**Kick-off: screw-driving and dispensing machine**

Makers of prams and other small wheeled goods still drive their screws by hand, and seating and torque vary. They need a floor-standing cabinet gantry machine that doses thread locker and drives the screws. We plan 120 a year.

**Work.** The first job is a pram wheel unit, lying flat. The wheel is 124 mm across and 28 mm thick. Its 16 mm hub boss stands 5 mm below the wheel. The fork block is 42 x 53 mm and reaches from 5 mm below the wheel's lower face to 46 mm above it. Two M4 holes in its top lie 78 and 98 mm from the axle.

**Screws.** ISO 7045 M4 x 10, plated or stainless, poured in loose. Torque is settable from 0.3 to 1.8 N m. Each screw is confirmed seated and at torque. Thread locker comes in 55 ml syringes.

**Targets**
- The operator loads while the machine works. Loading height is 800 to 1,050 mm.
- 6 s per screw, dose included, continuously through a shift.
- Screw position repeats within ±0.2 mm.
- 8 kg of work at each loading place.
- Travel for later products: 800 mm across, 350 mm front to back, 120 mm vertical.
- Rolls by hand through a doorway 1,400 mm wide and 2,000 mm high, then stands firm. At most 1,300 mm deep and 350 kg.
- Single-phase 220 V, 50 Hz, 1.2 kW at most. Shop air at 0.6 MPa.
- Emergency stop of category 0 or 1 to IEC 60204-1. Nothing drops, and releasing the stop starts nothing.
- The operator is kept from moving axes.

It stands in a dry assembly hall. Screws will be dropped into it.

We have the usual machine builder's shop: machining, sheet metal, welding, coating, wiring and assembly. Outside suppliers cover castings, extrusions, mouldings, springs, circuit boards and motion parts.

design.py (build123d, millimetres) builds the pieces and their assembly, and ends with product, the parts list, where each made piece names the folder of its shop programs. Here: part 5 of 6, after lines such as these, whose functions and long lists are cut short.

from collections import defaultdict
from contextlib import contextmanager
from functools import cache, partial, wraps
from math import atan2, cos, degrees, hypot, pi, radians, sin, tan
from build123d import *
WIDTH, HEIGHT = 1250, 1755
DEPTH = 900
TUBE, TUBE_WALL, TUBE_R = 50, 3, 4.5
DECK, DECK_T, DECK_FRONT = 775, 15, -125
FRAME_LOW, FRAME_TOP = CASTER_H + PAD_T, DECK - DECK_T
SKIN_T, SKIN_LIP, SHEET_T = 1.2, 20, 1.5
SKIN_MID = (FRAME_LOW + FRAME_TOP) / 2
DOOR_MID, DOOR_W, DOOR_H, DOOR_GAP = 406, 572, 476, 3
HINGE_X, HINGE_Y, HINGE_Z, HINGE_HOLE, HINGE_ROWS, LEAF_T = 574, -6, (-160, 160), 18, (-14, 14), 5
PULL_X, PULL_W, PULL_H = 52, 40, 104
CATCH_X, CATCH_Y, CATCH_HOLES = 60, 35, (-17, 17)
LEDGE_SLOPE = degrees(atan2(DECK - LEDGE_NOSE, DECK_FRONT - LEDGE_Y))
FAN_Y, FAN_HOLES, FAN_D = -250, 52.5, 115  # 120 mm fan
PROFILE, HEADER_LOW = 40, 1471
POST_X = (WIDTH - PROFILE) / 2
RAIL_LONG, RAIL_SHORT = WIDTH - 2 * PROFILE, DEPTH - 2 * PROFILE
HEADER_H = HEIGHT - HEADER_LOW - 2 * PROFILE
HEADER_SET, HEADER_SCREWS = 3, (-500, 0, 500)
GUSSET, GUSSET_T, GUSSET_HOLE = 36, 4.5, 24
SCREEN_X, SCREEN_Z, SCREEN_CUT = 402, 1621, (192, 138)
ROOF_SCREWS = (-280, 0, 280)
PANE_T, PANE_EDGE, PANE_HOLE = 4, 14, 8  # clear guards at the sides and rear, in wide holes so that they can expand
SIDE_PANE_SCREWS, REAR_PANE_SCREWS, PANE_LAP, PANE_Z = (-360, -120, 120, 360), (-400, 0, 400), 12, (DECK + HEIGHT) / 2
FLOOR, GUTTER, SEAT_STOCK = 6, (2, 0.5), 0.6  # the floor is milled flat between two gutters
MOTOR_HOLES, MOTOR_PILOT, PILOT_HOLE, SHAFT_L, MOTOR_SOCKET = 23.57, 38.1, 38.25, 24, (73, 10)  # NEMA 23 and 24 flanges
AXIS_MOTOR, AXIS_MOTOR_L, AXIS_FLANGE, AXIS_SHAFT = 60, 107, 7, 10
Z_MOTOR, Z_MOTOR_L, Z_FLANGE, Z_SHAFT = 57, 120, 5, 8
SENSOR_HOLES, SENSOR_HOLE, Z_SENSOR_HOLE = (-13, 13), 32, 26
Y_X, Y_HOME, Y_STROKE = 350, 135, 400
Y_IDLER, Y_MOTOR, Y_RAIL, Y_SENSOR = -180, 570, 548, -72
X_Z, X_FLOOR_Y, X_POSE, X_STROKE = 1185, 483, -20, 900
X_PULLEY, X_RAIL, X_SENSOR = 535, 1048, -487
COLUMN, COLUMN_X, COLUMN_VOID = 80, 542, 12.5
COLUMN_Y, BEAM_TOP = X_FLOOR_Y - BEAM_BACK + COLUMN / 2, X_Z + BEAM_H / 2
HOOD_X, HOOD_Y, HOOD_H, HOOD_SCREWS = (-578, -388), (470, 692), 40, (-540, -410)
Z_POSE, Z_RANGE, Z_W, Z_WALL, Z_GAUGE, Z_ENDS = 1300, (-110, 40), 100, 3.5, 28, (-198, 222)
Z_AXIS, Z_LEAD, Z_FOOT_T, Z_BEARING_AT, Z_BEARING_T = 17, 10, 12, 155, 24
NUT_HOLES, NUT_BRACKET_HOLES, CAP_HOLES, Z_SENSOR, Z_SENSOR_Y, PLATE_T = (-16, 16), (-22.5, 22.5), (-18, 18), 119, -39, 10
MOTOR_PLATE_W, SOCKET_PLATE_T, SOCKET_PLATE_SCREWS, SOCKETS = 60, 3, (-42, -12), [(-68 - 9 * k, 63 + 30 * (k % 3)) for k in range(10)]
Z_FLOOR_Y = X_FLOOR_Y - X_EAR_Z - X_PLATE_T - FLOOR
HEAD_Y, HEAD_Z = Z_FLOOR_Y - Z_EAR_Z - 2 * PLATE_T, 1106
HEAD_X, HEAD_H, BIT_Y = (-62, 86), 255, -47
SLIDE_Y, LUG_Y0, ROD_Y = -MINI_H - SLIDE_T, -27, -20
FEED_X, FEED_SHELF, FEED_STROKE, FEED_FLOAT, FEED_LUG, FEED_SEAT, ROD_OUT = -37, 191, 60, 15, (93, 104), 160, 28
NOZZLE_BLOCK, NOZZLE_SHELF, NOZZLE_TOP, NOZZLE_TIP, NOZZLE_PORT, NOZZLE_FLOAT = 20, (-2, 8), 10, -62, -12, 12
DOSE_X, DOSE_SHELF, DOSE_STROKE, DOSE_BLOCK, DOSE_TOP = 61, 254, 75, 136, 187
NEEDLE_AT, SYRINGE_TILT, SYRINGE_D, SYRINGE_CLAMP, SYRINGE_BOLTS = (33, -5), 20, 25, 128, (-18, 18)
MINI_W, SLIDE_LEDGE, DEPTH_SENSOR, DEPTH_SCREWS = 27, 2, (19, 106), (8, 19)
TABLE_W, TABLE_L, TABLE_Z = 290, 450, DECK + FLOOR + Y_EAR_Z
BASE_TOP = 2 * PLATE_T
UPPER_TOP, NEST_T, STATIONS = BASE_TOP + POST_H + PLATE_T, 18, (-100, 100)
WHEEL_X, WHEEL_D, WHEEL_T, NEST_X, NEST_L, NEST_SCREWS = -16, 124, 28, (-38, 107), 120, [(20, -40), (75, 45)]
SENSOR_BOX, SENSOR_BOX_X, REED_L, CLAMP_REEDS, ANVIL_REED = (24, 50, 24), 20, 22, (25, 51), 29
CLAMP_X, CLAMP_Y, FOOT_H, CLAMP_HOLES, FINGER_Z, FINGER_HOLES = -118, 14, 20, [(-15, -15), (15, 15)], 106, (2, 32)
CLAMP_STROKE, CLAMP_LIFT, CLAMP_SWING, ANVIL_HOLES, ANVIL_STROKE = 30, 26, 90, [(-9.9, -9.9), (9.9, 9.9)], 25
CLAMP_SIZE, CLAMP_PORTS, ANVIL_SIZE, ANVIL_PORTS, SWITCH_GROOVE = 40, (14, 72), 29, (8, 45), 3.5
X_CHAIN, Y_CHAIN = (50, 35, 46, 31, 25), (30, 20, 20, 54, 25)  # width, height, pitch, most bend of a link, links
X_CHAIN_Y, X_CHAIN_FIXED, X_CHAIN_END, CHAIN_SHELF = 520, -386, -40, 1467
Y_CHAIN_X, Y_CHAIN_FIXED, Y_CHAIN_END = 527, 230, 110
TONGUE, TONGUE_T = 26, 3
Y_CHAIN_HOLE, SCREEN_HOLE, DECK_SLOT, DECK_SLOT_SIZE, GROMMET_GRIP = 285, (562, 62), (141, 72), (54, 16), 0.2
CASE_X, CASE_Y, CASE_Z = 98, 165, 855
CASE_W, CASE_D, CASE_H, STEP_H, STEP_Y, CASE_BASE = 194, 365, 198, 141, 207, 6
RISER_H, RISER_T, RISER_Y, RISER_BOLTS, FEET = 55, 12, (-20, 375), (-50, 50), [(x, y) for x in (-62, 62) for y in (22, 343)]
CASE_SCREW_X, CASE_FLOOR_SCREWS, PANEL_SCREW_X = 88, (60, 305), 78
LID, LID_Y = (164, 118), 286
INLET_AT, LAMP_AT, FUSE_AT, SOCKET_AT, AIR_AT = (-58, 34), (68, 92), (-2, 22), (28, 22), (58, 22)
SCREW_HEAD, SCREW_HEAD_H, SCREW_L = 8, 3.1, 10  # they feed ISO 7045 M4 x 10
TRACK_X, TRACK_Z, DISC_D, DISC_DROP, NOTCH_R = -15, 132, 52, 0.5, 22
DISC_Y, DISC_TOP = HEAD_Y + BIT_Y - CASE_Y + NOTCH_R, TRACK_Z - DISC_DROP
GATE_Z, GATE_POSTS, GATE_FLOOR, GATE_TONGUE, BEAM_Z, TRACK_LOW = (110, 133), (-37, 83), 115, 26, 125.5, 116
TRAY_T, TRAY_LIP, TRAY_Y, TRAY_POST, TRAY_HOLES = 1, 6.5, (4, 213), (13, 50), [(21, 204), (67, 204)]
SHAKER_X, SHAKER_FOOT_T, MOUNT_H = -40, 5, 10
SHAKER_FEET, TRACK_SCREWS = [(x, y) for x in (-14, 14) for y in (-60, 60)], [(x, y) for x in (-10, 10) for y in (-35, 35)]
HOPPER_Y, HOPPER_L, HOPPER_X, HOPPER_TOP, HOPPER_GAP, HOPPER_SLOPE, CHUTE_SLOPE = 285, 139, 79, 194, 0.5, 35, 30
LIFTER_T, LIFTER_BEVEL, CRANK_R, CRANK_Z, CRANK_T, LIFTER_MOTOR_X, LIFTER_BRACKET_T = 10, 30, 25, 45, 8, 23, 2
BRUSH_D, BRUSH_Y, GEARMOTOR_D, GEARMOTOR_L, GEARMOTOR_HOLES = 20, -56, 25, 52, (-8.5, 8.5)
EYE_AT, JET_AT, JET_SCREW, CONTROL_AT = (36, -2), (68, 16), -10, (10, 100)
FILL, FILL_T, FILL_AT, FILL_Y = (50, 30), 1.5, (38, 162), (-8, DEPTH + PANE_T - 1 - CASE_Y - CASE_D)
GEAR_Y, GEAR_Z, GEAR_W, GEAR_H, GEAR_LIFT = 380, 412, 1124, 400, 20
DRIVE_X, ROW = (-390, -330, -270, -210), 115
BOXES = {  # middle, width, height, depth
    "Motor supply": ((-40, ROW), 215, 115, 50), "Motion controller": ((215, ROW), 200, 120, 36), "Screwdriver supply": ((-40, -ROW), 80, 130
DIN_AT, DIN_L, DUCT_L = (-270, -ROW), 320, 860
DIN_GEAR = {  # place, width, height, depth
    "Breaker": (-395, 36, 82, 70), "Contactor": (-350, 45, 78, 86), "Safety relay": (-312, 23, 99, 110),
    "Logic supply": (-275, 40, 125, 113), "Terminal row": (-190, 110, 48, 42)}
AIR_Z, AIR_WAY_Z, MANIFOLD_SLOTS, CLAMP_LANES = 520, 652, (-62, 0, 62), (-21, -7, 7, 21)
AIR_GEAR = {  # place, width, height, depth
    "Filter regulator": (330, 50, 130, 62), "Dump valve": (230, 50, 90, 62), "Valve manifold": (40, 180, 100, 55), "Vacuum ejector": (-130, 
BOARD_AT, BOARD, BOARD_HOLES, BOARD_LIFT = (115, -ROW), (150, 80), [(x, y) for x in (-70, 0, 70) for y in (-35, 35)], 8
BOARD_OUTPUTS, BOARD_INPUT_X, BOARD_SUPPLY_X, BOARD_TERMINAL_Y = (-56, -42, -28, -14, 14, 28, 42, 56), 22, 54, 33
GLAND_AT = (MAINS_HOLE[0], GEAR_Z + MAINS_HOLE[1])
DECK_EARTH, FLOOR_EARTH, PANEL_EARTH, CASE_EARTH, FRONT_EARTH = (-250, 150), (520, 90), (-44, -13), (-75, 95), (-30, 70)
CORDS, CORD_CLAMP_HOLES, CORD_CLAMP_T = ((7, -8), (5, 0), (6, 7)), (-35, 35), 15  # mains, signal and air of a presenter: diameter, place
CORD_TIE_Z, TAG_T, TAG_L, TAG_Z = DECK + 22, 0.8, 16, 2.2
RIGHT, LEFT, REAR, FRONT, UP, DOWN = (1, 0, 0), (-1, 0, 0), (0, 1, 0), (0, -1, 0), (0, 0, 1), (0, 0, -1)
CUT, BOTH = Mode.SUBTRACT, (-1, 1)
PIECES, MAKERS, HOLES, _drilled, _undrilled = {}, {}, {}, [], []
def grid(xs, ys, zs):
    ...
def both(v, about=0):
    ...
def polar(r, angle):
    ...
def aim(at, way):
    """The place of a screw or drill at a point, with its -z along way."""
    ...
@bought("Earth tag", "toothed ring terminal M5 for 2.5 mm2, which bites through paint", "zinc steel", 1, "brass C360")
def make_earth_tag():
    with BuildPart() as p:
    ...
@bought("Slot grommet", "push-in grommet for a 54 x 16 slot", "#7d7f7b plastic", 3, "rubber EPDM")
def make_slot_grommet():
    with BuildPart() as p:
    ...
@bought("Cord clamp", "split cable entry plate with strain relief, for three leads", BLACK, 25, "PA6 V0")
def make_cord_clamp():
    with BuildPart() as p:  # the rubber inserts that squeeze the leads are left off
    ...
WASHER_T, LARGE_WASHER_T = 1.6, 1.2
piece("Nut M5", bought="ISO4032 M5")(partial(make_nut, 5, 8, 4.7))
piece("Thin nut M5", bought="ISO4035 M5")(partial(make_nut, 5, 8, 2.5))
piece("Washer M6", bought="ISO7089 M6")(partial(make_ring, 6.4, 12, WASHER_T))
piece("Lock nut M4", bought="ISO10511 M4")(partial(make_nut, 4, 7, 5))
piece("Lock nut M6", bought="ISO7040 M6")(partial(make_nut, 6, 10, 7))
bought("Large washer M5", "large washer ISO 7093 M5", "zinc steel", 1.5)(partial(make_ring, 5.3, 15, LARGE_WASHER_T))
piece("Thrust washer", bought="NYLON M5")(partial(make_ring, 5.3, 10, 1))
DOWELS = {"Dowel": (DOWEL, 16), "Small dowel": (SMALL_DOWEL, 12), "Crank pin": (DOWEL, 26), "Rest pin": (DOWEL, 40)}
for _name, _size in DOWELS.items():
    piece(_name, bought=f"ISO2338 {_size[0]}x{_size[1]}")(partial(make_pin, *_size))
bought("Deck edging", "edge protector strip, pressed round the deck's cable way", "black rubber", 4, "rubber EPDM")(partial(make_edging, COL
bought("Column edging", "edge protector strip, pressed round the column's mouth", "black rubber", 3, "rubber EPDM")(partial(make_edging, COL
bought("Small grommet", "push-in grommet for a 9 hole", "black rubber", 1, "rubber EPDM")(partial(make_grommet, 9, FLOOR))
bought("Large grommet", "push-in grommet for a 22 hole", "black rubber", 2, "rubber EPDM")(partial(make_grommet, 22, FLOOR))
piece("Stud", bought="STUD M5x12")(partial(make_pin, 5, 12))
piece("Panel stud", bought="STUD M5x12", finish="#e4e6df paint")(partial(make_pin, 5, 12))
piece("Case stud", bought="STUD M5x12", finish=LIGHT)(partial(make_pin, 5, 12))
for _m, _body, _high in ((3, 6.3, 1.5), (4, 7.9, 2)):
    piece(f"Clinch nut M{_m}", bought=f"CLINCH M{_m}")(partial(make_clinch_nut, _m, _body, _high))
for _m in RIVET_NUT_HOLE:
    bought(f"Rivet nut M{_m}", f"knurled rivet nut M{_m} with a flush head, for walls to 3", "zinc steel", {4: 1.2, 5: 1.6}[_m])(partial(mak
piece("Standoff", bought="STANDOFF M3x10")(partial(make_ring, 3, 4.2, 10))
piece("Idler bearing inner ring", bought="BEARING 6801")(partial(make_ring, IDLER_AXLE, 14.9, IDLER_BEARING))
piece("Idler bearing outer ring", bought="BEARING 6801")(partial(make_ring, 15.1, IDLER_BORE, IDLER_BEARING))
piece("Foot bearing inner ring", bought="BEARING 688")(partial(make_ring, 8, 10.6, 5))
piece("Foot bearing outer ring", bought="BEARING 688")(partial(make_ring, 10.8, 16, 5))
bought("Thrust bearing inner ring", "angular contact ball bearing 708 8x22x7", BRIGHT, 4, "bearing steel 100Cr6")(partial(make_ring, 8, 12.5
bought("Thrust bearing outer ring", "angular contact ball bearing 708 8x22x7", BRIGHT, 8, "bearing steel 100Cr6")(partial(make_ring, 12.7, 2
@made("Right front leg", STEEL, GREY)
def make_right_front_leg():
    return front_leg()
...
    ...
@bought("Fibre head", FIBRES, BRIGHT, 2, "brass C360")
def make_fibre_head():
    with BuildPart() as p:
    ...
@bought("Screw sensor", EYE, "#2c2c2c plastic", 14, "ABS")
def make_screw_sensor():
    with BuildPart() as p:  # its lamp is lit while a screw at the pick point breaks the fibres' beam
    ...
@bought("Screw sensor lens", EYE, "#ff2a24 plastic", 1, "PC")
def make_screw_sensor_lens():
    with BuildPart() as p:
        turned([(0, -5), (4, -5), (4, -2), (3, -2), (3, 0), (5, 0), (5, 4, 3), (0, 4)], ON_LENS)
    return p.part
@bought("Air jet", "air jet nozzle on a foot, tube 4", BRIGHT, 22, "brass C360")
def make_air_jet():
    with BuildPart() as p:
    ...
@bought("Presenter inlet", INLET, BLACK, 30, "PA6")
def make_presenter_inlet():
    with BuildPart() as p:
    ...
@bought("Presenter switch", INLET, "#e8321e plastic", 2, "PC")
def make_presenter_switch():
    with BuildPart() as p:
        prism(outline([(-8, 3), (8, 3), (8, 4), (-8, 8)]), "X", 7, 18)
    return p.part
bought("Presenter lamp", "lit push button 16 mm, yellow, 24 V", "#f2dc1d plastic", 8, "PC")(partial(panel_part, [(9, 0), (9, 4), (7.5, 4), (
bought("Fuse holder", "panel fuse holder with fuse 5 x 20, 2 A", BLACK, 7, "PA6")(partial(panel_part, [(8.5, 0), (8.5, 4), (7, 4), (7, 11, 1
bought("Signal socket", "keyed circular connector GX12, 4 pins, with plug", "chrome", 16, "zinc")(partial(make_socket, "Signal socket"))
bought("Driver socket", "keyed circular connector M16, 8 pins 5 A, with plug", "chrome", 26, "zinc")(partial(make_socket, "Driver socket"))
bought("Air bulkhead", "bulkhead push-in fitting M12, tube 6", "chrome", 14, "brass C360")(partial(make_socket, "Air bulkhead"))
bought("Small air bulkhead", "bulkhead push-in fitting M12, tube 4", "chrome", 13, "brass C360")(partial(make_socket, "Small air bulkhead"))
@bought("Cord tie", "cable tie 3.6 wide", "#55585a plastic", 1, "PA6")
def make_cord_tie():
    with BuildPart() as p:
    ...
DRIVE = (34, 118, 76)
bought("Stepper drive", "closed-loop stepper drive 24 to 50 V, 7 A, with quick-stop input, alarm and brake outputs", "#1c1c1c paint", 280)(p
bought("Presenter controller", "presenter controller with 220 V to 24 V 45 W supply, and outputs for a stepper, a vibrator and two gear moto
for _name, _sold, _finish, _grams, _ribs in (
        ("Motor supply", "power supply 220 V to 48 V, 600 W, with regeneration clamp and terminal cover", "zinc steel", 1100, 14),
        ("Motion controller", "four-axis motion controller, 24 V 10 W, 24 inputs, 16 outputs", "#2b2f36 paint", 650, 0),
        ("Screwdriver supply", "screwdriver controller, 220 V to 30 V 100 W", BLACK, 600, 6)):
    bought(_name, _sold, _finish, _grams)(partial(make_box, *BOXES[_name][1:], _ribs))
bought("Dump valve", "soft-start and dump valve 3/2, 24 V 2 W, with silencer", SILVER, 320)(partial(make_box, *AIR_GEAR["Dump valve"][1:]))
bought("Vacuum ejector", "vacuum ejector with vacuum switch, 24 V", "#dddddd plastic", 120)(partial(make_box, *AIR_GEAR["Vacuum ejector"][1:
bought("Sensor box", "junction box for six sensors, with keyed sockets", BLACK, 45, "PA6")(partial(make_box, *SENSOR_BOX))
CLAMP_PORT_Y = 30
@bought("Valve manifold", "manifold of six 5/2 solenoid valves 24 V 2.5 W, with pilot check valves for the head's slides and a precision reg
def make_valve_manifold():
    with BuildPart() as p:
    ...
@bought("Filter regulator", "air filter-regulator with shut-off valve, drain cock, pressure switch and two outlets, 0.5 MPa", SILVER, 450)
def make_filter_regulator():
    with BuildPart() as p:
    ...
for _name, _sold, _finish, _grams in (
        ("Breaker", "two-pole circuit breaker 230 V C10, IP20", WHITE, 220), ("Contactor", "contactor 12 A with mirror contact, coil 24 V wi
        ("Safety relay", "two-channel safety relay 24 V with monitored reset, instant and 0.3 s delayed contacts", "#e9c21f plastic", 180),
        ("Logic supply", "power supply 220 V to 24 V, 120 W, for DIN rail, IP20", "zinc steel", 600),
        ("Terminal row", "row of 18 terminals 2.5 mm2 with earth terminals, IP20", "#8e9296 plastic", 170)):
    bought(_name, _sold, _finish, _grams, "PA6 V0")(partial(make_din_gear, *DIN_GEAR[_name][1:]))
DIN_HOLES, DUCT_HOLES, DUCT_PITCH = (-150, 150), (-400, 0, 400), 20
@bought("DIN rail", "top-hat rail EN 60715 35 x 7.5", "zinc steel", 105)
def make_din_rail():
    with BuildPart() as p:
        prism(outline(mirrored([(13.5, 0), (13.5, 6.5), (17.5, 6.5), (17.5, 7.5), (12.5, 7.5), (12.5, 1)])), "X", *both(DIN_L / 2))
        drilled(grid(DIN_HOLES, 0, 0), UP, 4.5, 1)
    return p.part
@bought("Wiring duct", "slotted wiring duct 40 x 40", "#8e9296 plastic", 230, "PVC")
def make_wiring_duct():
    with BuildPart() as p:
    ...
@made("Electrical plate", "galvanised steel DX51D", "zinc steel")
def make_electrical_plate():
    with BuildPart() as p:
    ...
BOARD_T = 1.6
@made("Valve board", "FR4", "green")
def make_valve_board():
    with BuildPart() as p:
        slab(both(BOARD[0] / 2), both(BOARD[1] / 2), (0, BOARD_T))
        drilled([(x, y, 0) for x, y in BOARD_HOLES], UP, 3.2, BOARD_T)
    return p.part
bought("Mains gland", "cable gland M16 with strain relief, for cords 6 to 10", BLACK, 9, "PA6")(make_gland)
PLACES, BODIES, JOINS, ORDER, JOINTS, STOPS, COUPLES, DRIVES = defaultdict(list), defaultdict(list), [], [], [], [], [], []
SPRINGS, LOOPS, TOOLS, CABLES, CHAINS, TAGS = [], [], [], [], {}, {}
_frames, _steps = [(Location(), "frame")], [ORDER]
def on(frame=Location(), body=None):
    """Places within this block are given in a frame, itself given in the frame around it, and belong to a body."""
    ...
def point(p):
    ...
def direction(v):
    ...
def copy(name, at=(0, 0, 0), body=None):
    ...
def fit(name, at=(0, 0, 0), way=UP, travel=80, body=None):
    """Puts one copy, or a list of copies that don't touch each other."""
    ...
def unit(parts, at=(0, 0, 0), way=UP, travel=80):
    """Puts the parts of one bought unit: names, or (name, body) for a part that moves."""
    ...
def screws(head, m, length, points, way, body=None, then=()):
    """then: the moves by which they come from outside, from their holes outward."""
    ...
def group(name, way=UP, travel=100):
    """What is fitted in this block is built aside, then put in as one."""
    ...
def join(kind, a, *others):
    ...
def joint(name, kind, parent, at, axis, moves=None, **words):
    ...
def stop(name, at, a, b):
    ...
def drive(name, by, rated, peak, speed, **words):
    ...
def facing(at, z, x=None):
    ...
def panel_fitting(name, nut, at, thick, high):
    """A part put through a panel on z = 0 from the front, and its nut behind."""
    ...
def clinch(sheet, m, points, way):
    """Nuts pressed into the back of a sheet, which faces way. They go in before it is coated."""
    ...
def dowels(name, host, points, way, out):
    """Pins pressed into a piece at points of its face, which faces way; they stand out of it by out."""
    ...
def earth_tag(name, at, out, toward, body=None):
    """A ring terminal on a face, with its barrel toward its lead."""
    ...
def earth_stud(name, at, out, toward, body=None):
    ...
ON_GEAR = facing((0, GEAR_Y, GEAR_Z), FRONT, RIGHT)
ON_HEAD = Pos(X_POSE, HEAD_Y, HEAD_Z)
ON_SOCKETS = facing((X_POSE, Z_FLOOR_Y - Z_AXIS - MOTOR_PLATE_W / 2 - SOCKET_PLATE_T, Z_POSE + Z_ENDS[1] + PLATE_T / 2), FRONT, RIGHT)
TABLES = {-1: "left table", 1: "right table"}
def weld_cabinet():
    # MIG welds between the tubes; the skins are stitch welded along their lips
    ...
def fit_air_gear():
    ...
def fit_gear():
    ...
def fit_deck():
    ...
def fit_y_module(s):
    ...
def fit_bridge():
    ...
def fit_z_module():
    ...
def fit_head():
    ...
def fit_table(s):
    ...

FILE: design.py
def fit_gate(name):
    disc = f"{name} disc"
    fit("Gate post", gate_posts(CASE_BASE))
    screws("Countersunk", 5, 16, gate_posts(0), UP)
    join("press", fit("Spill tray", (0, 0, GATE_Z[0] - TRAY_T)), *fit("Small grommet", [(*at, GATE_Z[0]) for at in TRAY_HOLES]))
    screws("Button", 5, 12, [(*TRAY_POST, GATE_Z[0])], DOWN)
    with on(Pos(TRACK_X, DISC_Y)):
        with group(f"{name} gate"):
            fit("Gate plate")
            motor = unit(["Disc motor", ("Disc motor rotor", disc)], (0, 0, GATE_Z[0]), DOWN)
            screws("Countersunk", 3, 8, grid(both(DISC_MOTOR_HOLES), both(DISC_MOTOR_HOLES), GATE_FLOOR), DOWN)
            fit("Thrust washer", (0, 0, GATE_FLOOR))
            with group(disc), on(body=disc):
                fit("Index disc")
                screws("Set", 4, 6, [(0, -2 - 6, DISC_SCREW)], REAR)
            for s in BOTH:
                fit("Fibre head", facing((s * GATE_TONGUE, -NOTCH_R, BEAM_Z), (s, 0, 0)), (s, 0, 0), 12)
        screws("Cap", 5, 20, grid(GATE_POSTS, 0, GATE_Z[1] - 14), DOWN)
        unit(["Screw sensor", "Screw sensor lens"], (*EYE_AT, GATE_Z[1]))
        fit("Air jet", (*JET_AT, GATE_Z[1]))
        screws("Button", 4, 10, [(EYE_AT[0], EYE_AT[1] + 8, GATE_Z[1] + 3), (JET_AT[0], JET_AT[1] + JET_SCREW, GATE_Z[1] + 3)], DOWN)
        joint(disc, "hinge", "frame", (0, 0, GATE_Z[0]), UP)
        drive(disc, motor, 0.2, 0.3, 360)


def fit_gearmotor(use, body, wall):
    """A gear motor behind a wall on z = 0."""
    parts = unit([f"{use} motor", (f"{use} motor shaft", body)], way=DOWN, travel=20)
    screws("Button", 3, 6, grid(GEARMOTOR_HOLES, 0, wall), DOWN)
    joint(body, "hinge", "frame", (0, 0, 0), UP)
    return parts


def fit_hopper(name):
    """The lifter raises 50 a stroke, 30 times a minute, from the foot of the heap to the top of the track."""
    crank, lifter, brush = (f"{name} {part}" for part in ("crank", "lifter", "brush"))
    with on(Pos(0, HOPPER_Y)):
        with on(Pos(SHAKER_X, 0)):
            fit("Rubber mount", [(*at, CASE_BASE) for at in SHAKER_FEET], UP, 20)
            fit("Shaker", (0, 0, CASE_BASE + MOUNT_H))
            screws("Button", 4, 10, [(*at, CASE_BASE + MOUNT_H + SHAKER_FOOT_T) for at in SHAKER_FEET], DOWN)
        fit("Screw track")
        screws("Cap", 4, 12, [(SHAKER_X + x, y, TRACK_LOW + TRACK_FOOT_T) for x, y in TRACK_SCREWS], DOWN)
        with group(f"{name} hopper", UP, CASE_H):
            floor = fit("Hopper floor")
            clinch(floor, 3, [(*at, CASE_BASE + SHEET_T) for at in HOPPER_SCREWS], UP)
            ends = [fit("Hopper end", (0, -(HOPPER_L + SHEET_T) / 2, 0), FRONT)]
            walls = [fit(wall, way=REAR, travel=150) for wall in ("Hopper weir", "Hopper chute")]
            ends.append(fit("Hopper rear end", (0, (HOPPER_L + SHEET_T) / 2, 0), REAR))
            for end in ends:
                join("weld", end, floor, *walls)
            with on(facing((CHUTE_X - SHEET_T, BRUSH_Y, BRUSH_Z), RIGHT, REAR)):
                parts = fit_gearmotor("Brush", brush, SHEET_T)
                join("press", fit("Sweep brush", travel=15, body=brush), parts[1])
                drive(brush, parts, 0.05, 0.1, 1800)
        fit("Lifter", travel=CASE_H, body=lifter)
        joint(lifter, "slide", "frame", (LIFTER_X + LIFTER_T / 2, 0, CRANK_Z), UP, range=both(CRANK_R))
        with group(f"{name} lifter drive", RIGHT):
            clinch(fit("Lifter bracket"), 3, [(*at, CASE_BASE + LIFTER_BRACKET_T) for at in LIFTER_SCREWS], UP)
            with on(facing((LIFTER_MOTOR_X, 0, CRANK_Z), LEFT, REAR)):
                drive(crank, fit_gearmotor("Lifter", crank, LIFTER_BRACKET_T), 0.4, 0.8, 180)
                with on(Pos(Z=4), crank):
                    dowels("Crank pin", fit("Lifter crank", travel=15), [(CRANK_R, 0, CRANK_T)], UP, DOWELS["Crank pin"][1] - CRANK_T)
                    screws("Set", 4, 6, [(-1.5 - 6, 0, CRANK_T / 2)], RIGHT)
        LOOPS.append({"between": [lifter, crank], "at": point((LIFTER_X + LIFTER_T / 2, CRANK_R, CRANK_Z)), "axis": direction(RIGHT), "type": "slot", "along": direction(REAR)})
    screws("Countersunk", 3, 10, hopper_screws(0), UP)


def fit_presenter(s):
    name = f"{TABLES[s].split()[0]} presenter"
    with on(Pos(s * CASE_X, CASE_Y, CASE_Z)):
        with group(name, [(0, 0, 7), (0, DEPTH, 0)]):
            fit("Presenter base")
            screws("Button", 5, 6, [earth_tag(name, (*CASE_EARTH, CASE_BASE), UP, FRONT)], DOWN)
            fit("Presenter controller", (*CONTROL_AT, CASE_BASE))
            screws("Button", 4, 8, [(CONTROL_AT[0] + x, CONTROL_AT[1] + y, CASE_BASE + 2) for x, y, _ in box_screws(*CONTROL[:2], 0)], DOWN)
            fit_gate(name)
            fit_hopper(name)
            sides = []
            for k, hand in zip(BOTH, ("left", "right")):
                with group(f"{name} {hand} side", (k, 0, 0)):
                    sides.append(fit(f"Presenter {hand} side"))
                    for way, points in side_fixings().items():
                        clinch(sides[-1], 3, [Vector(k * x, y, z) + Vector(way) * SHEET_T for x, y, z in points], way)
            screws("Countersunk", 3, 10, grid(both(CASE_SCREW_X), CASE_FLOOR_SCREWS, 0), UP)
            with on(facing((0, 0, 0), FRONT, RIGHT)):
                with group(f"{name} panel"):
                    front = fit("Presenter front")
                    clinch(front, 3, grid(INLET_AT[0], both(20, INLET_AT[1]), -SHEET_T), DOWN)
                    join("press", front, fit("Case stud", facing((*FRONT_EARTH, 0), DOWN), UP, 20))
                    earth_stud(f"{name} front", (*FRONT_EARTH, -SHEET_T), DOWN, LEFT)
                    unit(["Presenter inlet", "Presenter switch"], (*INLET_AT, 0))
                    screws("Button", 3, 6, grid(INLET_AT[0], both(20, INLET_AT[1]), 3), DOWN)
                    panel_fitting("Presenter lamp", "Panel nut M16", [LAMP_AT], SHEET_T, 4)
                    for part, at in (("Fuse holder", FUSE_AT), ("Signal socket", SOCKET_AT), ("Air bulkhead", AIR_AT)):
                        panel_fitting(part, "Panel nut M12", [at], SHEET_T, 3)
                screws("Button", 3, 8, grid(both(PANEL_SCREW_X), PANEL_SCREW, 0), DOWN)
            with group(f"{name} hood", UP, 210):
                hood = fit("Presenter hood")
                join("weld", hood, fit("Filling tube", (FILL_AT[0], CASE_D, FILL_AT[1]), (0, *polar(1, HOPPER_SLOPE)), 60))
            screws("Button", 3, 6, grid(both(CASE_SCREW_X), STEP_SCREW, STEP_H), DOWN)
            screws("Button", 3, 6, grid(both(CASE_SCREW_X), STEP_Y, UPPER_SCREW), REAR)
            screws("Button", 3, 6, grid(both(CASE_SCREW_X), CASE_D, REAR_SCREWS), FRONT)
            fit("Presenter foot", [(x, y, -FOOT_LIFT) for x, y in FEET], DOWN)
            fit("Riser top", (0, 0, -FOOT_LIFT - PLATE_T), DOWN)
            screws("Cap", 5, 30, [(x, y, -FOOT_LIFT - PLATE_T) for x, y in FEET], UP)
        for y in RISER_Y:
            screws("Cap", 5, 80, grid(RISER_BOLTS, y, -FOOT_LIFT), DOWN)
        join("rests", fit("Presenter lid", (0, LID_Y, CASE_H - SHEET_T), UP, 20), *sides)


def fit_chain(axis, name, size, body, run, rise, sense):
    """A drag chain from the origin along x. The joint called name moves its end by sense along x."""
    angles, at, parent, links = chain_angles(size, run, rise), Vector(), "frame", []
    parts = [copy(f"{axis} chain fixed end")]
    for k, (before, angle) in enumerate(zip([0, *angles], angles)):
        link = f"{name} chain {k + 1}"
        links.append((link, _frames[-1][0] * Pos(at) * Rot(Y=-angle)))
        parts.append(copy(f"{axis} chain link", Pos(at) * Rot(Y=-angle), link))
        joint(link, "hinge", parent, at, FRONT, range=(round(before - angle - 0.01, 2), round(size[3] + before - angle + 0.01, 2)), limp=True)
        at, parent = at + Vector(polar(size[2], angle)[0], 0, polar(size[2], angle)[1]), link
    parts.append(copy(f"{axis} chain moving end", Pos(run, 0, rise) * Rot(Y=180), body))
    LOOPS.append({"between": [parent, body], "at": point((run, 0, rise)), "axis": direction(FRONT)})
    _steps[-1].extend({"put": [part], "in_place": "opened"} for part in parts)  # the chain comes with its links snapped together
    for x, z, carrier in ((0, 0, "frame"), (run, rise, body)):
        screws("Button", 4, 8, grid(x - TONGUE, both(size[0] / 4), z - size[1] / 2 + TONGUE_T), DOWN, carrier)
    CHAINS[name] = {"links": links, "pitch": size[2], "angles": lambda moved: chain_angles(size, run + sense * moved, rise)}


def fit_chains():
    for s in BOTH:
        with on(Pos(s * Y_CHAIN_X, Y_CHAIN_FIXED, DECK + Y_CHAIN[1] / 2) * Rot(Z=-90)):
            fit_chain("Y", f"y{1 + (s > 0)}", Y_CHAIN, TABLES[s], Y_CHAIN_FIXED - Y_CHAIN_END, TABLE_Z - DECK, -1)
    with on(Pos(X_CHAIN_FIXED, X_CHAIN_Y, BEAM_TOP + X_CHAIN[1] / 2)):
        fit_chain("X", "x", X_CHAIN, "carriage", X_CHAIN_END - X_CHAIN_FIXED, CHAIN_SHELF - BEAM_TOP, 1)
    fit("Cable hood", (HOOD_X[0], HOOD_Y[0], BEAM_TOP))
    screws("Button", 4, 6, grid(HOOD_SCREWS, HOOD_Y[0] - 8, BEAM_TOP + SHEET_T), DOWN)


def fit_enclosure():
    half, top = PROFILE / 2, HEIGHT - PROFILE / 2
    panel_mid, ends = HEADER_LOW + PROFILE + HEADER_H / 2, ((PROFILE, REAR), (DEPTH - PROFILE, FRONT))
    for s in BOTH:
        x = s * POST_X
        fit("T-nut", facing((x, DEPTH, PANE_Z), REAR, UP), UP, HEIGHT + 40 - PANE_Z)
        for z, face, up in ((DECK + half, DECK + PROFILE, 1), (top, HEIGHT - PROFILE, -1)):
            for y, way in ends:
                fit("T-nut", facing((x, y, face + up * GUSSET_HOLE), way, UP), UP, HEIGHT + 40 - face)
            with group(f"side profile {len(PLACES['Side profile']) + 1}", (s, 0, 0)):
                fit("Side profile", (x, DEPTH / 2, z))
                for ys, out in [(SIDE_PANE_SCREWS, (s, 0, 0))] + [(ROOF_SCREWS, UP)] * (z == top):
                    for y in ys:
                        fit("T-nut", facing(Vector(x, DEPTH / 2 + y, z) + Vector(out) * half, out, REAR), REAR, RAIL_SHORT / 2 + 20 - y)
                for y, way in ends:
                    fit("T-nut", facing((x, y + way[1] * GUSSET_HOLE, face), (0, 0, up), REAR), -Vector(way), 50)
            for y, way in ends:
                with on(facing((x, y, face), (0, 0, up), (way[1] * up, 0, 0))):
                    fit("Gusset", way=(0, 1, 1), travel=40)
                    screws("Cap", 6, 16, [(0, GUSSET_HOLE, GUSSET_T)], DOWN, then=[(0, 30, 30), (s * way[1] * up * 100, 0, 0)])
                    screws("Cap", 6, 16, [(0, GUSSET_T, GUSSET_HOLE)], FRONT, then=[(0, 30, 30), (s * way[1] * up * 100, 0, 0)])
    for y, rails, way in ((half, FRONT_RAILS, FRONT), (DEPTH - half, REAR_RAILS, REAR)):
        for z in rails:
            xs, out = (HEADER_SCREWS, UP if z < panel_mid else DOWN) if y == half else (REAR_PANE_SCREWS, REAR)
            with group(f"long profile {len(PLACES['Long profile']) + 1}", way):
                rail = fit("Long profile", (0, y, z))
                for x in xs:
                    fit("T-nut", facing(Vector(x, y, z) + Vector(out) * half, out, RIGHT), RIGHT, RAIL_LONG / 2 + 20 - x)
            for s in BOTH:
                screws("Cap", 8, 45, [(s * (WIDTH / 2 - POST_SINK), y, z)], (-s, 0, 0))
            if y == half:
                join("snap", fit("Header strip", facing((0, 0, z), RIGHT, DOWN), FRONT, 20), rail)
    for strip_copy, post_copy in zip(fit("Post strip", grid(both(POST_X), 0, DECK), FRONT, 20), ("Front post-1", "Front post-2")):
        join("snap", strip_copy, post_copy)
    with group("header", FRONT):
        fit("Header panel", facing((0, HEADER_SET, panel_mid), REAR, RIGHT))
        with on(facing((SCREEN_X, HEADER_SET, SCREEN_Z), FRONT, RIGHT)):
            unit(["Touchscreen", "Screen glass"])
            fit("Screen clamp", [Pos(at) * Rot(Z=180 * (at[0] < 0)) for at in SCREEN_CLAMPS], DOWN)
            screws("Cap", 4, 10, [(x, y, z - 3) for x, y, z in SCREEN_CLAMPS], UP)
    for s in BOTH:
        screws("Button", 6, 12, grid(HEADER_SCREWS, half, panel_mid + s * (HEADER_H / 2 - SHEET_T)), (0, 0, s), then=[(0, 60, 0), (0, 0, -300), (0, -400, 0)])
    fit("Roof", (0, DEPTH / 2, HEIGHT))
    screws("Button", 6, 12, grid(both(POST_X), [DEPTH / 2 + y for y in ROOF_SCREWS], HEIGHT + 2), DOWN)
    guards = [("Side pane", facing((s * WIDTH / 2, DEPTH / 2, PANE_Z), (s, 0, 0), REAR), SIDE_PANE_HOLES) for s in BOTH]
    for name, place, holes in [*guards, ("Rear pane", facing((0, DEPTH, PANE_Z), REAR, RIGHT), REAR_PANE_HOLES)]:
        with on(place):
            fit(name)
            fit("Washer M6", [(x, y, PANE_T) for x, y, _ in holes], UP, 20)
            screws("Button", 6, 16, [(x, y, PANE_T + WASHER_T) for x, y, _ in holes], DOWN)


DOOR_SWING = 180


def hang_doors():
    catches = fit("Door catch", grid(both(CATCH_X), CATCH_Y, FRAME_LOW + TUBE))
    screws("Button", 4, 12, grid([x + h for x in both(CATCH_X) for h in CATCH_HOLES], CATCH_Y, FRAME_LOW + TUBE + 3), DOWN)
    for s, catch in zip(BOTH, catches):
        body = f"{TABLES[s].split()[0]} door"
        with on(Pos(Z=DOOR_MID) * Rot(Y=90 - 90 * s)):
            with group(body, FRONT):
                door = fit("Door", facing((DOOR_X, 0, 0), REAR, RIGHT), body=body)
                join("snap", fit("Door pull", facing((PULL_X, 0, 0), REAR, RIGHT), FRONT, 30, body), door)
                leaves = [unit(["Hinge frame leaf", ("Hinge door leaf", body)], (HINGE_X, HINGE_Y, z), FRONT, 20) for z in HINGE_Z]
                rows = [z + row for z in HINGE_Z for row in HINGE_ROWS]
                screws("Countersunk", 5, 12, grid(HINGE_X - HINGE_HOLE, -LEAF_T, rows), REAR, body)
                lowest, *others = grid(HINGE_X - HINGE_HOLE, SHEET_T, rows[::s])
                earth_stud(body, lowest, REAR, LEFT, body)
                fit("Nut M5", [aim(p, FRONT) for p in others], REAR, 20, body)
            screws("Countersunk", 5, 16, grid(HINGE_X + HINGE_HOLE, -LEAF_T, rows), REAR)
            joint(body, "hinge", "frame", (HINGE_X, HINGE_Y, 0), UP, range=(0, DOOR_SWING), holds_by="hand")  # it swings free; shut, the catch's magnet holds it
            stop(body, 0, door, catch)


def assemble():
    weld_cabinet()
    fit_deck()
    fit_air_gear()
    fit_gear()
    for s in BOTH:
        fit_y_module(s)
    fit_bridge()
    fit_z_module()
    fit_head()
    for s in BOTH:
        fit_table(s)
    fit("Riser board", grid(0, [CASE_Y + y for y in RISER_Y], DECK))
    for s in BOTH:
        fit_presenter(s)
    fit_chains()
    fit_enclosure()
    hang_doors()
    lay_cables()


def played(moves, rate=12):
    now, frames = defaultdict(float), []
    for seconds, goal in moves:
        start, count = {name: now[name] for name in goal}, max(1, round(seconds * rate))
        for k in range(1, count + 1):
            move = {name: round(start[name] + (goal[name] - start[name]) * (1 - cos(pi * k / count)) / 2, 2) for name in goal}
            now.update(move)
            for side in ("left", "right"):
                move.update({f"{side} presenter {part}": round(speed * (len(frames) + 1) / rate, 2) for part, speed in (("crank", 180), ("brush", 1800))})
            for name, chain in CHAINS.items():
                if name in goal or not frames:
                    turned_by = [0, *(a - b for a, b in zip(chain["angles"](now[name]), chain["angles"](0)))]
                    move.update({link: round(b - a, 3) for (link, _), a, b in zip(chain["links"], turned_by, turned_by[1:])})
            frames.append({"move": move, "seconds": 1 / rate, "steady": True})
    return frames

def copies(name):
    return [place * MAKERS[name]() for place in PLACES[name]]


def with_threads(name):
    """A piece's entry in the parts list, with its threads."""
    words, ends = PIECES[name], lambda h: [round(a + w * h["depth"], 3) for a, w in zip(h["at"], h["way"])]
    threads = [{"male": h["kind"] == "male", "d": h["d"], "pitch": h["pitch"], "from": list(h["at"]), "to": ends(h)} for h in HOLES[name] if h["kind"] in ("tap", "male")]
    return {**words, "threads": threads} if threads and "material" in words else words


# ======================================================================== Cables and tubes
CORD, TUBING, HOSE, BLUE, EARTH = "black rubber", "clear", "#ecece8 plastic", "#2f6fb5 plastic", "#7fae2a plastic"
LOOM_Y, LOOM_Z, LEDGE_GAP = GEAR_Y - 140, AIR_WAY_Z, FRAME_TOP - TUBE - 6.5
# The ties that hold the loom under the deck and relieve it at each chain's ends, and the plugs on the units in the cabinet, are left off


def run(d, *corners):
    """The points of a cable that runs straight between corners, and rounds each with a radius of over three diameters."""
    points, body = [Vector(c) for c in corners], _frames[-1][1]
    ways = [(b - a).normalized() for a, b in zip(points, points[1:])]
    marks = [(points[0], ways[0])]
    for p, a, b in zip(points[1:], ways, ways[1:]):
        back = 3.6 * d * tan(radians(a.get_angle(b)) / 2)
        marks += [(p - a * back, a), (p + b * back, b)]
    return [[body, point(p), direction(way)] for p, way in [*marks, (points[-1], ways[-1])]]


def mark(at, way):
    return [[_frames[-1][1], point(at), direction(Vector(way).normalized())]]


def in_chain(name, aside, above=0):
    """A lane through the middle of each link."""
    marks = []
    for link, place in CHAINS[name]["links"]:
        with on(place, link):
            marks += mark((CHAINS[name]["pitch"] / 2, aside, above), RIGHT)
    return marks


def cable(d, finish, *runs):
    CABLES.append({"d": d, "finish": finish, "through": [m for marks in runs for m in marks]})


def gear(name):
    """Middle, height and depth of a unit on the electrical plate; the drives go by the names of their axes."""
    if name in BOXES:
        return BOXES[name][0], *BOXES[name][2:]
    if name in DIN_GEAR:
        return (DIN_GEAR[name][0], DIN_AT[1]), *DIN_GEAR[name][2:]
    return (DRIVE_X[("x", "y1", "y2", "z").index(name)], ROW), *DRIVE[1:]


def loom(name, right, up, hole):
    """Corners from the front of a unit, up and across under the deck, to beneath a hole."""
    (x, y), _, deep = gear(name)
    lane = len(CABLES) % 6
    x, z, ahead, level = x + right, GEAR_Z + y + up, LOOM_Y - 8 * lane, LOOM_Z + 8 * lane
    return [(x, GEAR_Y - deep, z), (x, ahead, z), (x, ahead, level), (*hole, level)]


def air_way(name, right, out=20):
    """Corners from the top of a unit of the air gear, up and in through the rear skin."""
    x, _, h, _ = AIR_GEAR[name]
    return [(x + right, DEPTH + out, AIR_Z + (h / 2 if name != "Filter regulator" else 30)), (x + right, DEPTH + out, AIR_WAY_Z), (x + right, DEPTH - 70, AIR_WAY_Z)]


def source_way(name, right, up, hole):
    """Corners from any unit to beneath a hole; up: for the air gear, how far behind the skin the lead leaves it."""
    return [*air_way(name, right, up), (*hole, AIR_WAY_Z)] if name in AIR_GEAR else loom(name, right, up, hole)


def wire_panel():
    """From unit to unit, through the slots of the duct."""
    leads = [("Breaker", -402, "Terminal row", -240), ("Terminal row", -220, "Contactor", -360), ("Terminal row", -200, "Logic supply", -280),
             ("Contactor", -340, "Motor supply", -140), ("Contactor", -360, "Screwdriver supply", -60), ("Safety relay", -320, "Contactor", -360),
             ("Logic supply", -260, "Safety relay", -320), ("Logic supply", -280, "Motion controller", 120), ("Motion controller", 220, "Screwdriver supply", -20),
             ("Safety relay", -302, "Motion controller", 300), ("Safety relay", -302, "Screwdriver supply", -40),
             ("Logic supply", -260, "Board input", -BOARD_SUPPLY_X), ("Motion controller", 240, "Board input", -BOARD_INPUT_X),
             ("Motion controller", 260, "Board input", BOARD_INPUT_X), ("Motion controller", 280, "Board input", BOARD_SUPPLY_X),
             ("z", DRIVE_X[3] - 10, "Board input", BOARD_SUPPLY_X), ("Board output", BOARD_OUTPUTS[7], "z", DRIVE_X[3] + 10)]
    for k, (axis, x) in enumerate(zip(("x", "y1", "y2", "z"), DRIVE_X)):
        leads += [("Motor supply", -120 + 40 * k, axis, x - 10), ("Motion controller", 140 + 20 * k, axis, x + 10), ("Safety relay", -320, axis, x - 10)]

    def to_duct(name, x, lane, high):
        if name.startswith("Board"):
            x, mouth, out = BOARD_AT[0] + x, BOARD_LIFT + BOARD_T + 4, BOARD_TERMINAL_Y + 3
            slot = round(x / DUCT_PITCH) * DUCT_PITCH
            edge = lambda *rows: [(x, BOARD_AT[1] + y, mouth + z) for y, z in rows]
            start = edge((out, 0), (out + 12, 0)) if name == "Board output" else edge((-out, 0), (-out - 18, 0), (-out - 18, 30), (out, 30))
            return [*start, (slot, -30, high), (slot, lane, high)]
        (_, y), h, _ = gear(name)
        return [(x, y - h / 2 * (1 if y > 0 else -1), high), (x, lane, high)]

    with on(ON_GEAR):
        for k, (source, x0, load, x1) in enumerate(leads):
            lane, high = 4.2 * (k % 3 - 1), 13 + 4.2 * (k // 3 % 6)
            cable(4, CORD, run(4, *to_duct(source, x0, lane, high), *to_duct(load, x1, lane, high)[::-1]))
    (x, z), terminal = GLAND_AT, GEAR_Y - 36
    cable(9, CORD, run(9, (x, DEPTH + 60, z), (x, terminal, z), (x, terminal, GEAR_Z + DIN_AT[1] + DIN_GEAR["Breaker"][2] / 2)))
    fan = (-560, DEPTH / 2 + FAN_Y + 40)
    cable(4, CORD, run(4, *loom("Logic supply", 0, 8, fan), (*fan, SKIN_MID + 45), (SKIN_T + 25 - WIDTH / 2, fan[1], SKIN_MID + 45)))


def wire_air_gear():
    valves = [("Valve manifold", MANIFOLD_SLOTS[2] + 7 * (k - 2.5)) for k in range(6)] + [("Vacuum ejector", -6)]
    for k, (x, (name, right)) in enumerate(zip(BOARD_OUTPUTS, valves)):
        x, z, y = BOARD_AT[0] + x, GEAR_Z + BOARD_AT[1] + BOARD_TERMINAL_Y + 3, GEAR_Y - BOARD_LIFT - BOARD_T - 4
        ahead = GEAR_Y - 70 - 5 * k
        cable(4, CORD, run(4, (x, y, z), (x, y, z + 16), (x, ahead, z + 16), (x, ahead, AIR_WAY_Z), *air_way(name, right)[::-1]))
    for source, right, name, aside, out in (("Safety relay", 6, "Dump valve", 0, 20), ("Motion controller", 70, "Filter regulator", 0, 56), ("Motion controller", -70, "Vacuum ejector", 6, 20)):
        corners = air_way(name, aside, out)
        x = corners[0][0]
        cable(4, CORD, run(4, *loom(source, right, 12, (x, DEPTH - 400)), (x, DEPTH - 300, AIR_WAY_Z), *corners[1::-1]))
    # From the shop's hose through the filter-regulator and the dump valve to the manifold; the ejector has a hose of its own from the filter-regulator, below the others
    y, z, units = DEPTH + 30, AIR_Z + 20, list(AIR_GEAR.values())
    x, w, *_ = units[0]
    cable(8, BLUE, run(8, (x + w / 2 + 50, y + 60, z), (x + w / 2 + 50, y, z), (x + w / 2, y, z)))
    for (x0, w0, *_), (x1, w1, *_) in zip(units, units[1:-1]):
        cable(8, BLUE, run(8, (x0 - w0 / 2, y, z), (x1 + w1 / 2, y, z)))
    left, end, low = x - w / 2, units[-1][0] + units[-1][1] / 2, AIR_Z - 75
    cable(6, BLUE, run(6, (left, y, AIR_Z), (left - 25, y, AIR_Z), (left - 25, y, low), (end + 28, y, low), (end + 28, y, z), (end, y, z)))


def wire_controls():
    for k, x in enumerate(BUTTON_X):
        d, deep, source, right = {2: (4, 32, "Safety relay", -6), 3: (7, 26, "Breaker", 0), 4: (5, 40, "Safety relay", 0)}.get(k, (4, 32, "Motion controller", 10 * k - 90))
        with on(ON_SLOPE * Pos(Z=SHEET_T)):
            back = Vector(point((x, 3, -deep)))
        knee = back + Vector(0, *polar(1, LEDGE_SLOPE - 90)) * ((back.Z - LEDGE_GAP) / cos(radians(LEDGE_SLOPE)))
        cable(d, CORD, run(d, *loom(source, right, -10, (x, 140)), (x, 85, LEDGE_GAP), knee, back))
    cable(7, CORD, run(7, *loom("Motion controller", 88, 30, SCREEN_HOLE), (*SCREEN_HOLE, DECK + 80), (POST_X, PROFILE + 5, DECK + 200),
                       (POST_X, PROFILE + 5, SCREEN_Z), (SCREEN_X + 40, SCREEN_HOLE[1], SCREEN_Z), (SCREEN_X + 40, HEADER_SET + 30, SCREEN_Z)))


def wire_table(s):
    name, x = f"y{1 + (s > 0)}", s * Y_X
    socket = (x - AXIS_MOTOR / 2 - MOTOR_SOCKET[1], Y_HOME + Y_MOTOR, DECK - MOTOR_SOCKET[0])
    cable(8, CORD, run(8, *loom(name, 0, -30, (socket[0] - 50, socket[1] - 200)), (socket[0] - 50, *socket[1:]), socket))
    hole, high = (x, Y_HOME + Y_SENSOR + SENSOR_HOLE), DECK + FLOOR + 14
    cable(4, CORD, run(4, *loom("Motion controller", 10 + 5 * s, -40, hole), (*hole, high), (x, Y_HOME + Y_SENSOR + 8, high)))
    # One tube shuts the clamps and raises the anvils, the other opens and lowers them.
    for aside, clamp_z, anvil_z, turn in zip(both(5.5), CLAMP_PORTS[::-1], ANVIL_PORTS, (58, 48)):
        hole, lane, high, low = (s * Y_CHAIN_X + aside, Y_CHAIN_HOLE + 4), 45, BASE_TOP + FOOT_H + clamp_z, BASE_TOP + anvil_z
        _, _, _, deep = AIR_GEAR["Valve manifold"]
        start, *corners = source_way("Valve manifold", MANIFOLD_SLOTS[0] + CLAMP_LANES[2 * (s > 0) + (aside > 0)], deep + FITTING_H, hole)
        below = run(4, (*start[:2], AIR_Z + CLAMP_PORT_Y + MOUTH), *corners, (*hole, DECK + Y_CHAIN[1] / 2), (hole[0], Y_CHAIN_FIXED, DECK + Y_CHAIN[1] / 2))
        below += in_chain(name, aside)
        with on(Pos(x, Y_HOME, TABLE_Z), TABLES[s]):
            out, (front, rear), level = hole[0] - x, STATIONS, Y_CHAIN[1] / 2
            clamp, anvil = CLAMP_X + CLAMP_SIZE / 2 + FITTING_H, WHEEL_X - ANVIL_SIZE / 2 - FITTING_H
            cable(4, TUBING, below, run(4, (out, Y_CHAIN_END - Y_HOME, level), (out, 5, level), (out, lane, low), (anvil, lane, low), (anvil, rear - MOUTH, low)))
            cable(4, TUBING, run(4, (clamp, rear + CLAMP_Y - MOUTH, high), (clamp, front + CLAMP_Y + MOUTH, high)))
            for y, k in zip(STATIONS, BOTH):
                bend = y + k * turn
                cable(4, TUBING, run(4, (anvil, y + k * MOUTH, low), (anvil, bend, low), (clamp, bend, min(low, high)), *[(clamp, bend, high)] * (high > low), (clamp, y + CLAMP_Y + k * MOUTH, high)))
    hole = (s * Y_CHAIN_X, Y_CHAIN_HOLE + 4)
    below = run(3, *loom("Motion controller", 75 + 5 * s, -20, hole), (*hole, DECK + Y_CHAIN[1] / 2), (hole[0], Y_CHAIN_FIXED, DECK + Y_CHAIN[1] / 2)) + in_chain(name, 0)
    with on(Pos(x, Y_HOME, TABLE_Z), TABLES[s]):
        out, level, high, left = hole[0] - x, Y_CHAIN[1] / 2, BASE_TOP + 18, SENSOR_BOX_X - SENSOR_BOX[0] / 2
        cable(3, CORD, below, run(3, (out, Y_CHAIN_END - Y_HOME, level), (out, 5, level), (out, 45, high), (SENSOR_BOX_X, 45, high), (SENSOR_BOX_X, SENSOR_BOX[1] / 2, high)))
        for k, lanes in zip(BOTH, ((5, 0, -15), (10, 15, 20))):
            for (u, y, z), lane in zip(reeds(k), lanes):
                z, low = z + REED_L / 2 - 2, BASE_TOP + 3
                cable(2.5, CORD, run(2.5, (u, y - k * 1.7, z), (u, y - k * 14, z), (u, y - k * 14, low), (u, lane, low), (left, lane, low)))


def wire_presenter(s):
    place = Vector(s * CASE_X, CASE_Y, CASE_Z)
    leads = ((CORD, "Contactor", 10 * s, 0, (INLET_AT[0] - 10, INLET_AT[1]), 26), (CORD, "Motion controller", 40 + 5 * s, 0, SOCKET_AT, 28),
             (TUBING, "Valve manifold", MANIFOLD_SLOTS[0] + 14 * s, 30, AIR_AT, 14))
    for (d, aside), (finish, source, right, up, (x, z), out) in zip(CORDS, leads):
        hole = (s * DECK_SLOT[0] + aside, DECK_SLOT[1])
        cable(d, finish, run(d, *source_way(source, right, up, hole), (*hole, CORD_TIE_Z)), run(d, (*hole, CORD_TIE_Z + 4), (*hole, DECK + 45), place + (x, -out - 26, z), place + (x, -out, z)))
    _steps[-1].append({"put": [copy("Cord tie", (s * DECK_SLOT[0], DECK_SLOT[1], CORD_TIE_Z))], "in_place": "tied"})
    with on(Pos(place)):
        (left, right), (front, back), top = both(CONTROL[0] / 2, CONTROL_AT[0]), both(CONTROL[1] / 2, CONTROL_AT[1]), CASE_BASE + CONTROL[2]
        eye, jet, (eye_hole, jet_hole) = (TRACK_X + EYE_AT[0], DISC_Y + EYE_AT[1] + 2), (TRACK_X + JET_AT[0] + 14, DISC_Y + JET_AT[1] + 5), TRAY_HOLES
        for corners in ([(-66, 24, 26), (-66, CONTROL_AT[1], 26), (left, CONTROL_AT[1], 26)],
                        [(FUSE_AT[0], 28, FUSE_AT[1]), (FUSE_AT[0], front, FUSE_AT[1])], [(SOCKET_AT[0], 16, SOCKET_AT[1]), (SOCKET_AT[0], front, SOCKET_AT[1])],
                        [(LAMP_AT[0], 22, LAMP_AT[1]), (LAMP_AT[0], 80, LAMP_AT[1]), (35, 80, 60), (35, 80, top)],
                        [(TRACK_X, back, 20), (TRACK_X, DISC_Y, 20), (TRACK_X, DISC_Y, GATE_Z[0] - 38)], [(SHAKER_X + 10, back, 32), (SHAKER_X + 10, HOPPER_Y - 48, 32)],
                        [(eye[0], 115, top), (eye[0], 115, 60), (*eye_hole, 60), (*eye_hole, 151), (*eye, 151)]):
            cable(4, CORD, run(4, *corners))
        cable(3, CORD, run(3, (right, 120, 24), (88, 120, 24), (88, HOPPER_Y, CRANK_Z), (LIFTER_MOTOR_X + GEARMOTOR_L, HOPPER_Y, CRANK_Z)))
        y = HOPPER_Y + BRUSH_Y
        cable(3, CORD, run(3, (left, 120, 30), (-88, 120, 30), (-88, y, 30), (-88, y, BRUSH_Z), (CHUTE_X - SHEET_T - GEARMOTOR_L, y, BRUSH_Z)))
        cable(4, TUBING, run(4, (AIR_AT[0], 18, AIR_AT[1]), (AIR_AT[0], 35, AIR_AT[1]), (AIR_AT[0], 35, 60), (44, jet_hole[1], 60), (*jet_hole, 90), (*jet_hole, GATE_Z[1] + 5.5), (*jet, GATE_Z[1] + 5.5)))
        with on(Pos(TRACK_X, DISC_Y)):  # the fibres
            tail, (x, y) = GATE_TONGUE + 8, EYE_AT
            cable(2.2, CORD, run(2.2, (tail, -NOTCH_R, BEAM_Z), (tail + 9, -NOTCH_R, BEAM_Z), (x + 3, -NOTCH_R, 143), (x + 3, y - 8, 143)))
            cable(2.2, CORD, run(2.2, (-tail, -NOTCH_R, BEAM_Z), (-tail - 10, -NOTCH_R, BEAM_Z), (-tail - 10, -42, 116), (x + 18, -42, 116), (x + 18, -42, 143), (x + 18, y - 3, 143), (x + 6, y - 3, 143)))


def wire_bridge():
    level, upper = BEAM_TOP + X_CHAIN[1] / 2, CHAIN_SHELF + X_CHAIN[1] / 2
    sensor = X_SENSOR + SENSOR_HOLE
    for d, source, aside, hole, end in ((8, "x", -4, X_MOTOR_HOLE, [(*X_MOTOR_HOLE, X_Z + AXIS_MOTOR / 2 + MOTOR_SOCKET[1])]),
                                        (4, "Motion controller", 5, X_SENSOR_HOLE, [(*X_SENSOR_HOLE, X_Z + 20), (sensor, 520, X_Z), (sensor, X_FLOOR_Y - 14, X_Z), (X_SENSOR + 8, X_FLOOR_Y - 14, X_Z)])):
        foot = (aside - COLUMN_X, COLUMN_Y + 17)
        cable(d, CORD, run(d, *loom(source, 0, -30, foot), (*foot, level + 14), (*hole, level + 14), *end))

    def to_carriage(d, source, right, up, aside, above):
        foot = (aside - COLUMN_X, COLUMN_Y + above)
        return run(d, *source_way(source, right, up, foot), (*foot, level + above), (foot[0], X_CHAIN_Y + aside, level + above), (X_CHAIN_FIXED, X_CHAIN_Y + aside, level + above)) + in_chain("x", aside, above)

    def off_chain(d, aside, above, x, *corners):
        """From the chain's end, left as far as x."""
        with on(body="carriage"):
            y, z = X_CHAIN_Y + aside, upper - above
            return run(d, (X_CHAIN_END, y, z), (x, y, z), *[(c[0] or x, c[1] or y, c[2] or z) for c in corners])

    motor, sensor = (Z_FLOOR_Y - Z_AXIS, Z_POSE + Z_ENDS[1] + PLATE_T + MOTOR_SOCKET[0]), (X_POSE - Z_SENSOR_Y, Z_POSE + Z_SENSOR + Z_SENSOR_HOLE)
    cable(9, CORD, to_carriage(9, "z", 0, -30, 0, -4), off_chain(9, 0, -4, X_POSE - 72, (None, None, motor[1]), (None, *motor), (X_POSE - Z_MOTOR / 2 - MOTOR_SOCKET[1], *motor)))
    cable(4, CORD, to_carriage(4, "Motion controller", 25, -40, -13, 6), off_chain(
        4, -13, 6, X_POSE - 60, (None, 465, None), (sensor[0], 465, None), (sensor[0], 465, sensor[1]), (sensor[0], Z_FLOOR_Y - 14, sensor[1]), (sensor[0], Z_FLOOR_Y - 14, Z_POSE + Z_SENSOR + 8)))

    def to_head(k, d, finish, port, lane, *runs):
        """Through the chain to socket k, and from its plug to the head: the loop takes up the strokes of the Z axis and the cylinders."""
        _, behind, out = SOCKET_KINDS[HEAD_SOCKETS[k]]
        with on(ON_SOCKETS, "carriage"):
            (x, y, z), plug = point((*SOCKETS[k], -behind)), mark((*SOCKETS[k], out), UP)
        cable(d, finish, to_carriage(d, *port, *lane), off_chain(d, *lane, x, (None, None, z), (x, y, z)))
        end = runs[0][0][1]
        with on(body="z slide"):
            loop = mark(((x + end[0]) / 2, HEAD_Y - 125 - 4 * k, z + 30), (end[0] - x, 0, 0))
        cable(d, finish, plug, loop, *runs)

    def head(body, d, *corners):
        with on(ON_HEAD, body):
            return run(d, *corners)

    to_head(5, 6, CORD, ("Screwdriver supply", 0, 30), (-9, -5), head("driver", 6, (0, BIT_Y, DRIVER_TOP + 50), (0, BIT_Y, DRIVER_TOP + 16)))
    fork = (-4, BIT_Y - 33, 62)
    to_head(6, 6, HOSE, ("Vacuum ejector", 0, 34), (9, -5), head("z slide", 6, (-16, fork[1], 420), (-16, fork[1], 160)), head("nozzle", 6, (fork[0], fork[1], 80), fork))
    for s in BOTH:
        cable(4, HOSE, head("nozzle", 4, fork, (fork[0], fork[1], 50), (s * NOZZLE_D, BIT_Y, 18), (s * NOZZLE_D, BIT_Y, NOZZLE_PORT + 17)))
    for k, (x, y, shelf, stroke, out) in enumerate(((FEED_X - 18, ROD_Y, FEED_SHELF, FEED_STROKE, (-22, 0)), (DOSE_X, ROD_Y - 18, DOSE_SHELF, DOSE_STROKE, (14, -8)))):
        low, high = (shelf + z + 17 for z in cylinder_ports(stroke))
        beside = (x + out[0], y + out[1])
        to_head((9, 1)[k], 4, TUBING, ("Valve manifold", 16 * k - 16, 20), (12 - 10 * k, 6), head("z slide", 4, (*beside, 420), (*beside, low + 55), (x, y, low + 15), (x, y, low)))
        to_head((8, 2)[k], 4, TUBING, ("Valve manifold", 16 * k - 8, 20), (7 - 10 * k, 6), head("z slide", 4, (x, y, 420), (x, y, high)))
    for k, (x, y, shelf, stroke) in enumerate(((FEED_X, ROD_Y - 11.5, FEED_SHELF, FEED_STROKE), (DOSE_X + 11.5, ROD_Y, DOSE_SHELF, DOSE_STROKE))):  # reed switches
        low, high = (shelf + z for z in reed_bands(stroke))
        to_head((7, 3)[k], 4, CORD, ("Motion controller", 60 + 8 * k, -40), (13.5 - 27 * k, 0.5), head("z slide", 4, (x, y, 420), (x, y, high + 9)))
        cable(3, CORD, head("z slide", 3, (x, y, high - 9), (x, y, low + 9)))
    x, z = DEPTH_SENSOR
    to_head(4, 4, CORD, ("Motion controller", 52, -40), (7, 1), head("z slide", 4, (x, -4.5, 420), (x, -4.5, z + 24)))
    with on(ON_HEAD * ON_SYRINGE, "syringe"):
        cap = run(4, (0, 0, 222), (0, 0, 215))
    to_head(0, 4, TUBING, ("Valve manifold", 16, 20), (-8, 6), head("z slide", 4, (70, BIT_Y - 14, 420), (70, BIT_Y - 14, 350), (122, BIT_Y, 262)), cap)


def wire_earth():
    """A lead of its own to each metal part that covers or carries the mains"""
    lead = lambda *corners: cable(3, EARTH, run(3, *corners))
    row, foot = DIN_GEAR["Terminal row"][0], GEAR_Z + DIN_AT[1] - DIN_GEAR["Terminal row"][2] / 2
    x, y, z = TAGS["frame"]
    face = GEAR_Y - 18
    lead((x, face, foot), (x, face, z + 30), (x, y + 40, z), (x, y, z))
    x, y, z = TAGS["plate"]
    lead((row - 30, face, foot), (row - 30, face, foot - 60), (x, face, foot - 60), (x, y, z - 16), (x, y, z))
    x, y, z = TAGS["deck"]
    lead(*loom("Terminal row", -30, 0, (x, y - 44)), (x, y - 44, z), (x, y, z))
    with on(ON_SLOPE * Pos(Z=SHEET_T)):
        x, corner = PANEL_EARTH[0], Vector(point((PANEL_EARTH[0], PANEL_EARTH[1] + TAG_L + 13, -SHEET_T - TAG_Z)))
    knee = corner + Vector(0, *polar(1, LEDGE_SLOPE - 90)) * ((corner.Z - LEDGE_GAP) / cos(radians(LEDGE_SLOPE)))
    lead(*loom("Terminal row", -20, 0, (x, 140)), (x, 85, LEDGE_GAP), knee, corner, TAGS["panel"])
    for s in BOTH:
        side = TABLES[s].split()[0]
        x, y, z = TAGS[f"{side} presenter"]
        lead((x, CASE_Y + 24, CASE_Z + 42), (x, CASE_Y + 40, CASE_Z + 42), (x, y - 16, z), (x, y, z))
        x, y, z = TAGS[f"{side} presenter front"]
        lead((x - 14, CASE_Y + 24, CASE_Z + 42), (x - 14, CASE_Y + 38, CASE_Z + 42), (x - 14, CASE_Y + 38, z), (x - 14, y, z), (x, y, z))
        x, y, z = TAGS[f"floor {s}"]
        slack = run(3, (x, y, z), (x, y - 16, z), (x, y - 16, z + 170), (x - s * 40, y - 30, z + 170), (x - s * 40, y - 30, z + 130))
        with on(body=f"{side} door"):
            cable(3, EARTH, slack, mark(TAGS[f"{side} door"], (s, 0, 0)))


def lay_cables():
    wire_panel()
    wire_air_gear()
    wire_controls()
    for s in BOTH:
        wire_table(s)
        wire_presenter(s)
    wire_bridge()
    wire_earth()


def work_cycle():
    """Each table in turn goes in; the head fetches a screw and drives it, on the left after a drop of thread lock."""
    (u, y), top = WORK_HOLES[0], TABLE_Z + UPPER_TOP + NEST_T + FORK_H
    inward, tip = HEAD_Y + BIT_Y - Y_HOME - STATIONS[0] - y, HEAD_Z + NOZZLE_TIP
    pick, seat, dose = CASE_Z + GATE_Z[1] + 0.3 - tip, top + SCREW_L - 1 - tip, top + 3 + DOSE_STROKE - HEAD_Z - NEEDLE_AT[1]
    gate, hole = lambda s: s * CASE_X + TRACK_X - X_POSE, lambda s: s * Y_X + u - X_POSE
    opened = lambda side, k: {f"{side} {place} {part}": k * full for place in ("front", "rear") for part, full in (("clamp", CLAMP_SWING), ("anvil", ANVIL_STROKE))}

    def drive_home(turned_to):
        """The bit meets the screw 11 before the cylinder's end; the spring and 4 of Z then follow it in."""
        return [(0.2, {"feed": FEED_STROKE - 11}), (0.1, {"feed": FEED_STROKE, "driver float": 11}), (0.4, {"z": seat - 4, "driver float": 5.5, "spindle": turned_to}),
                (0.3, {"feed": 0, "driver float": 0, "z": 0})]

    return [(0.6, {"y1": inward, "x": gate(-1), "left presenter disc": 90, **opened("right", 1)}), (0.3, {"z": pick}), (0.3, {"z": 0}),
            (0.4, {"x": hole(-1) - NEEDLE_AT[0]}), (0.4, {"z": dose, "syringe": DOSE_STROKE}), (0.4, {"x": hole(-1), "syringe": 0, **opened("right", 0)}),
            (0.2, {"z": seat}), *drive_home(2160),
            (0.7, {"x": gate(1), "y1": 0, "y2": inward, "right presenter disc": 90}), (0.3, {"z": pick}), (0.3, {"z": 0}),
            (0.6, {"x": hole(1), **opened("left", 1)}), (0.3, {"z": seat}), *drive_home(4320)]
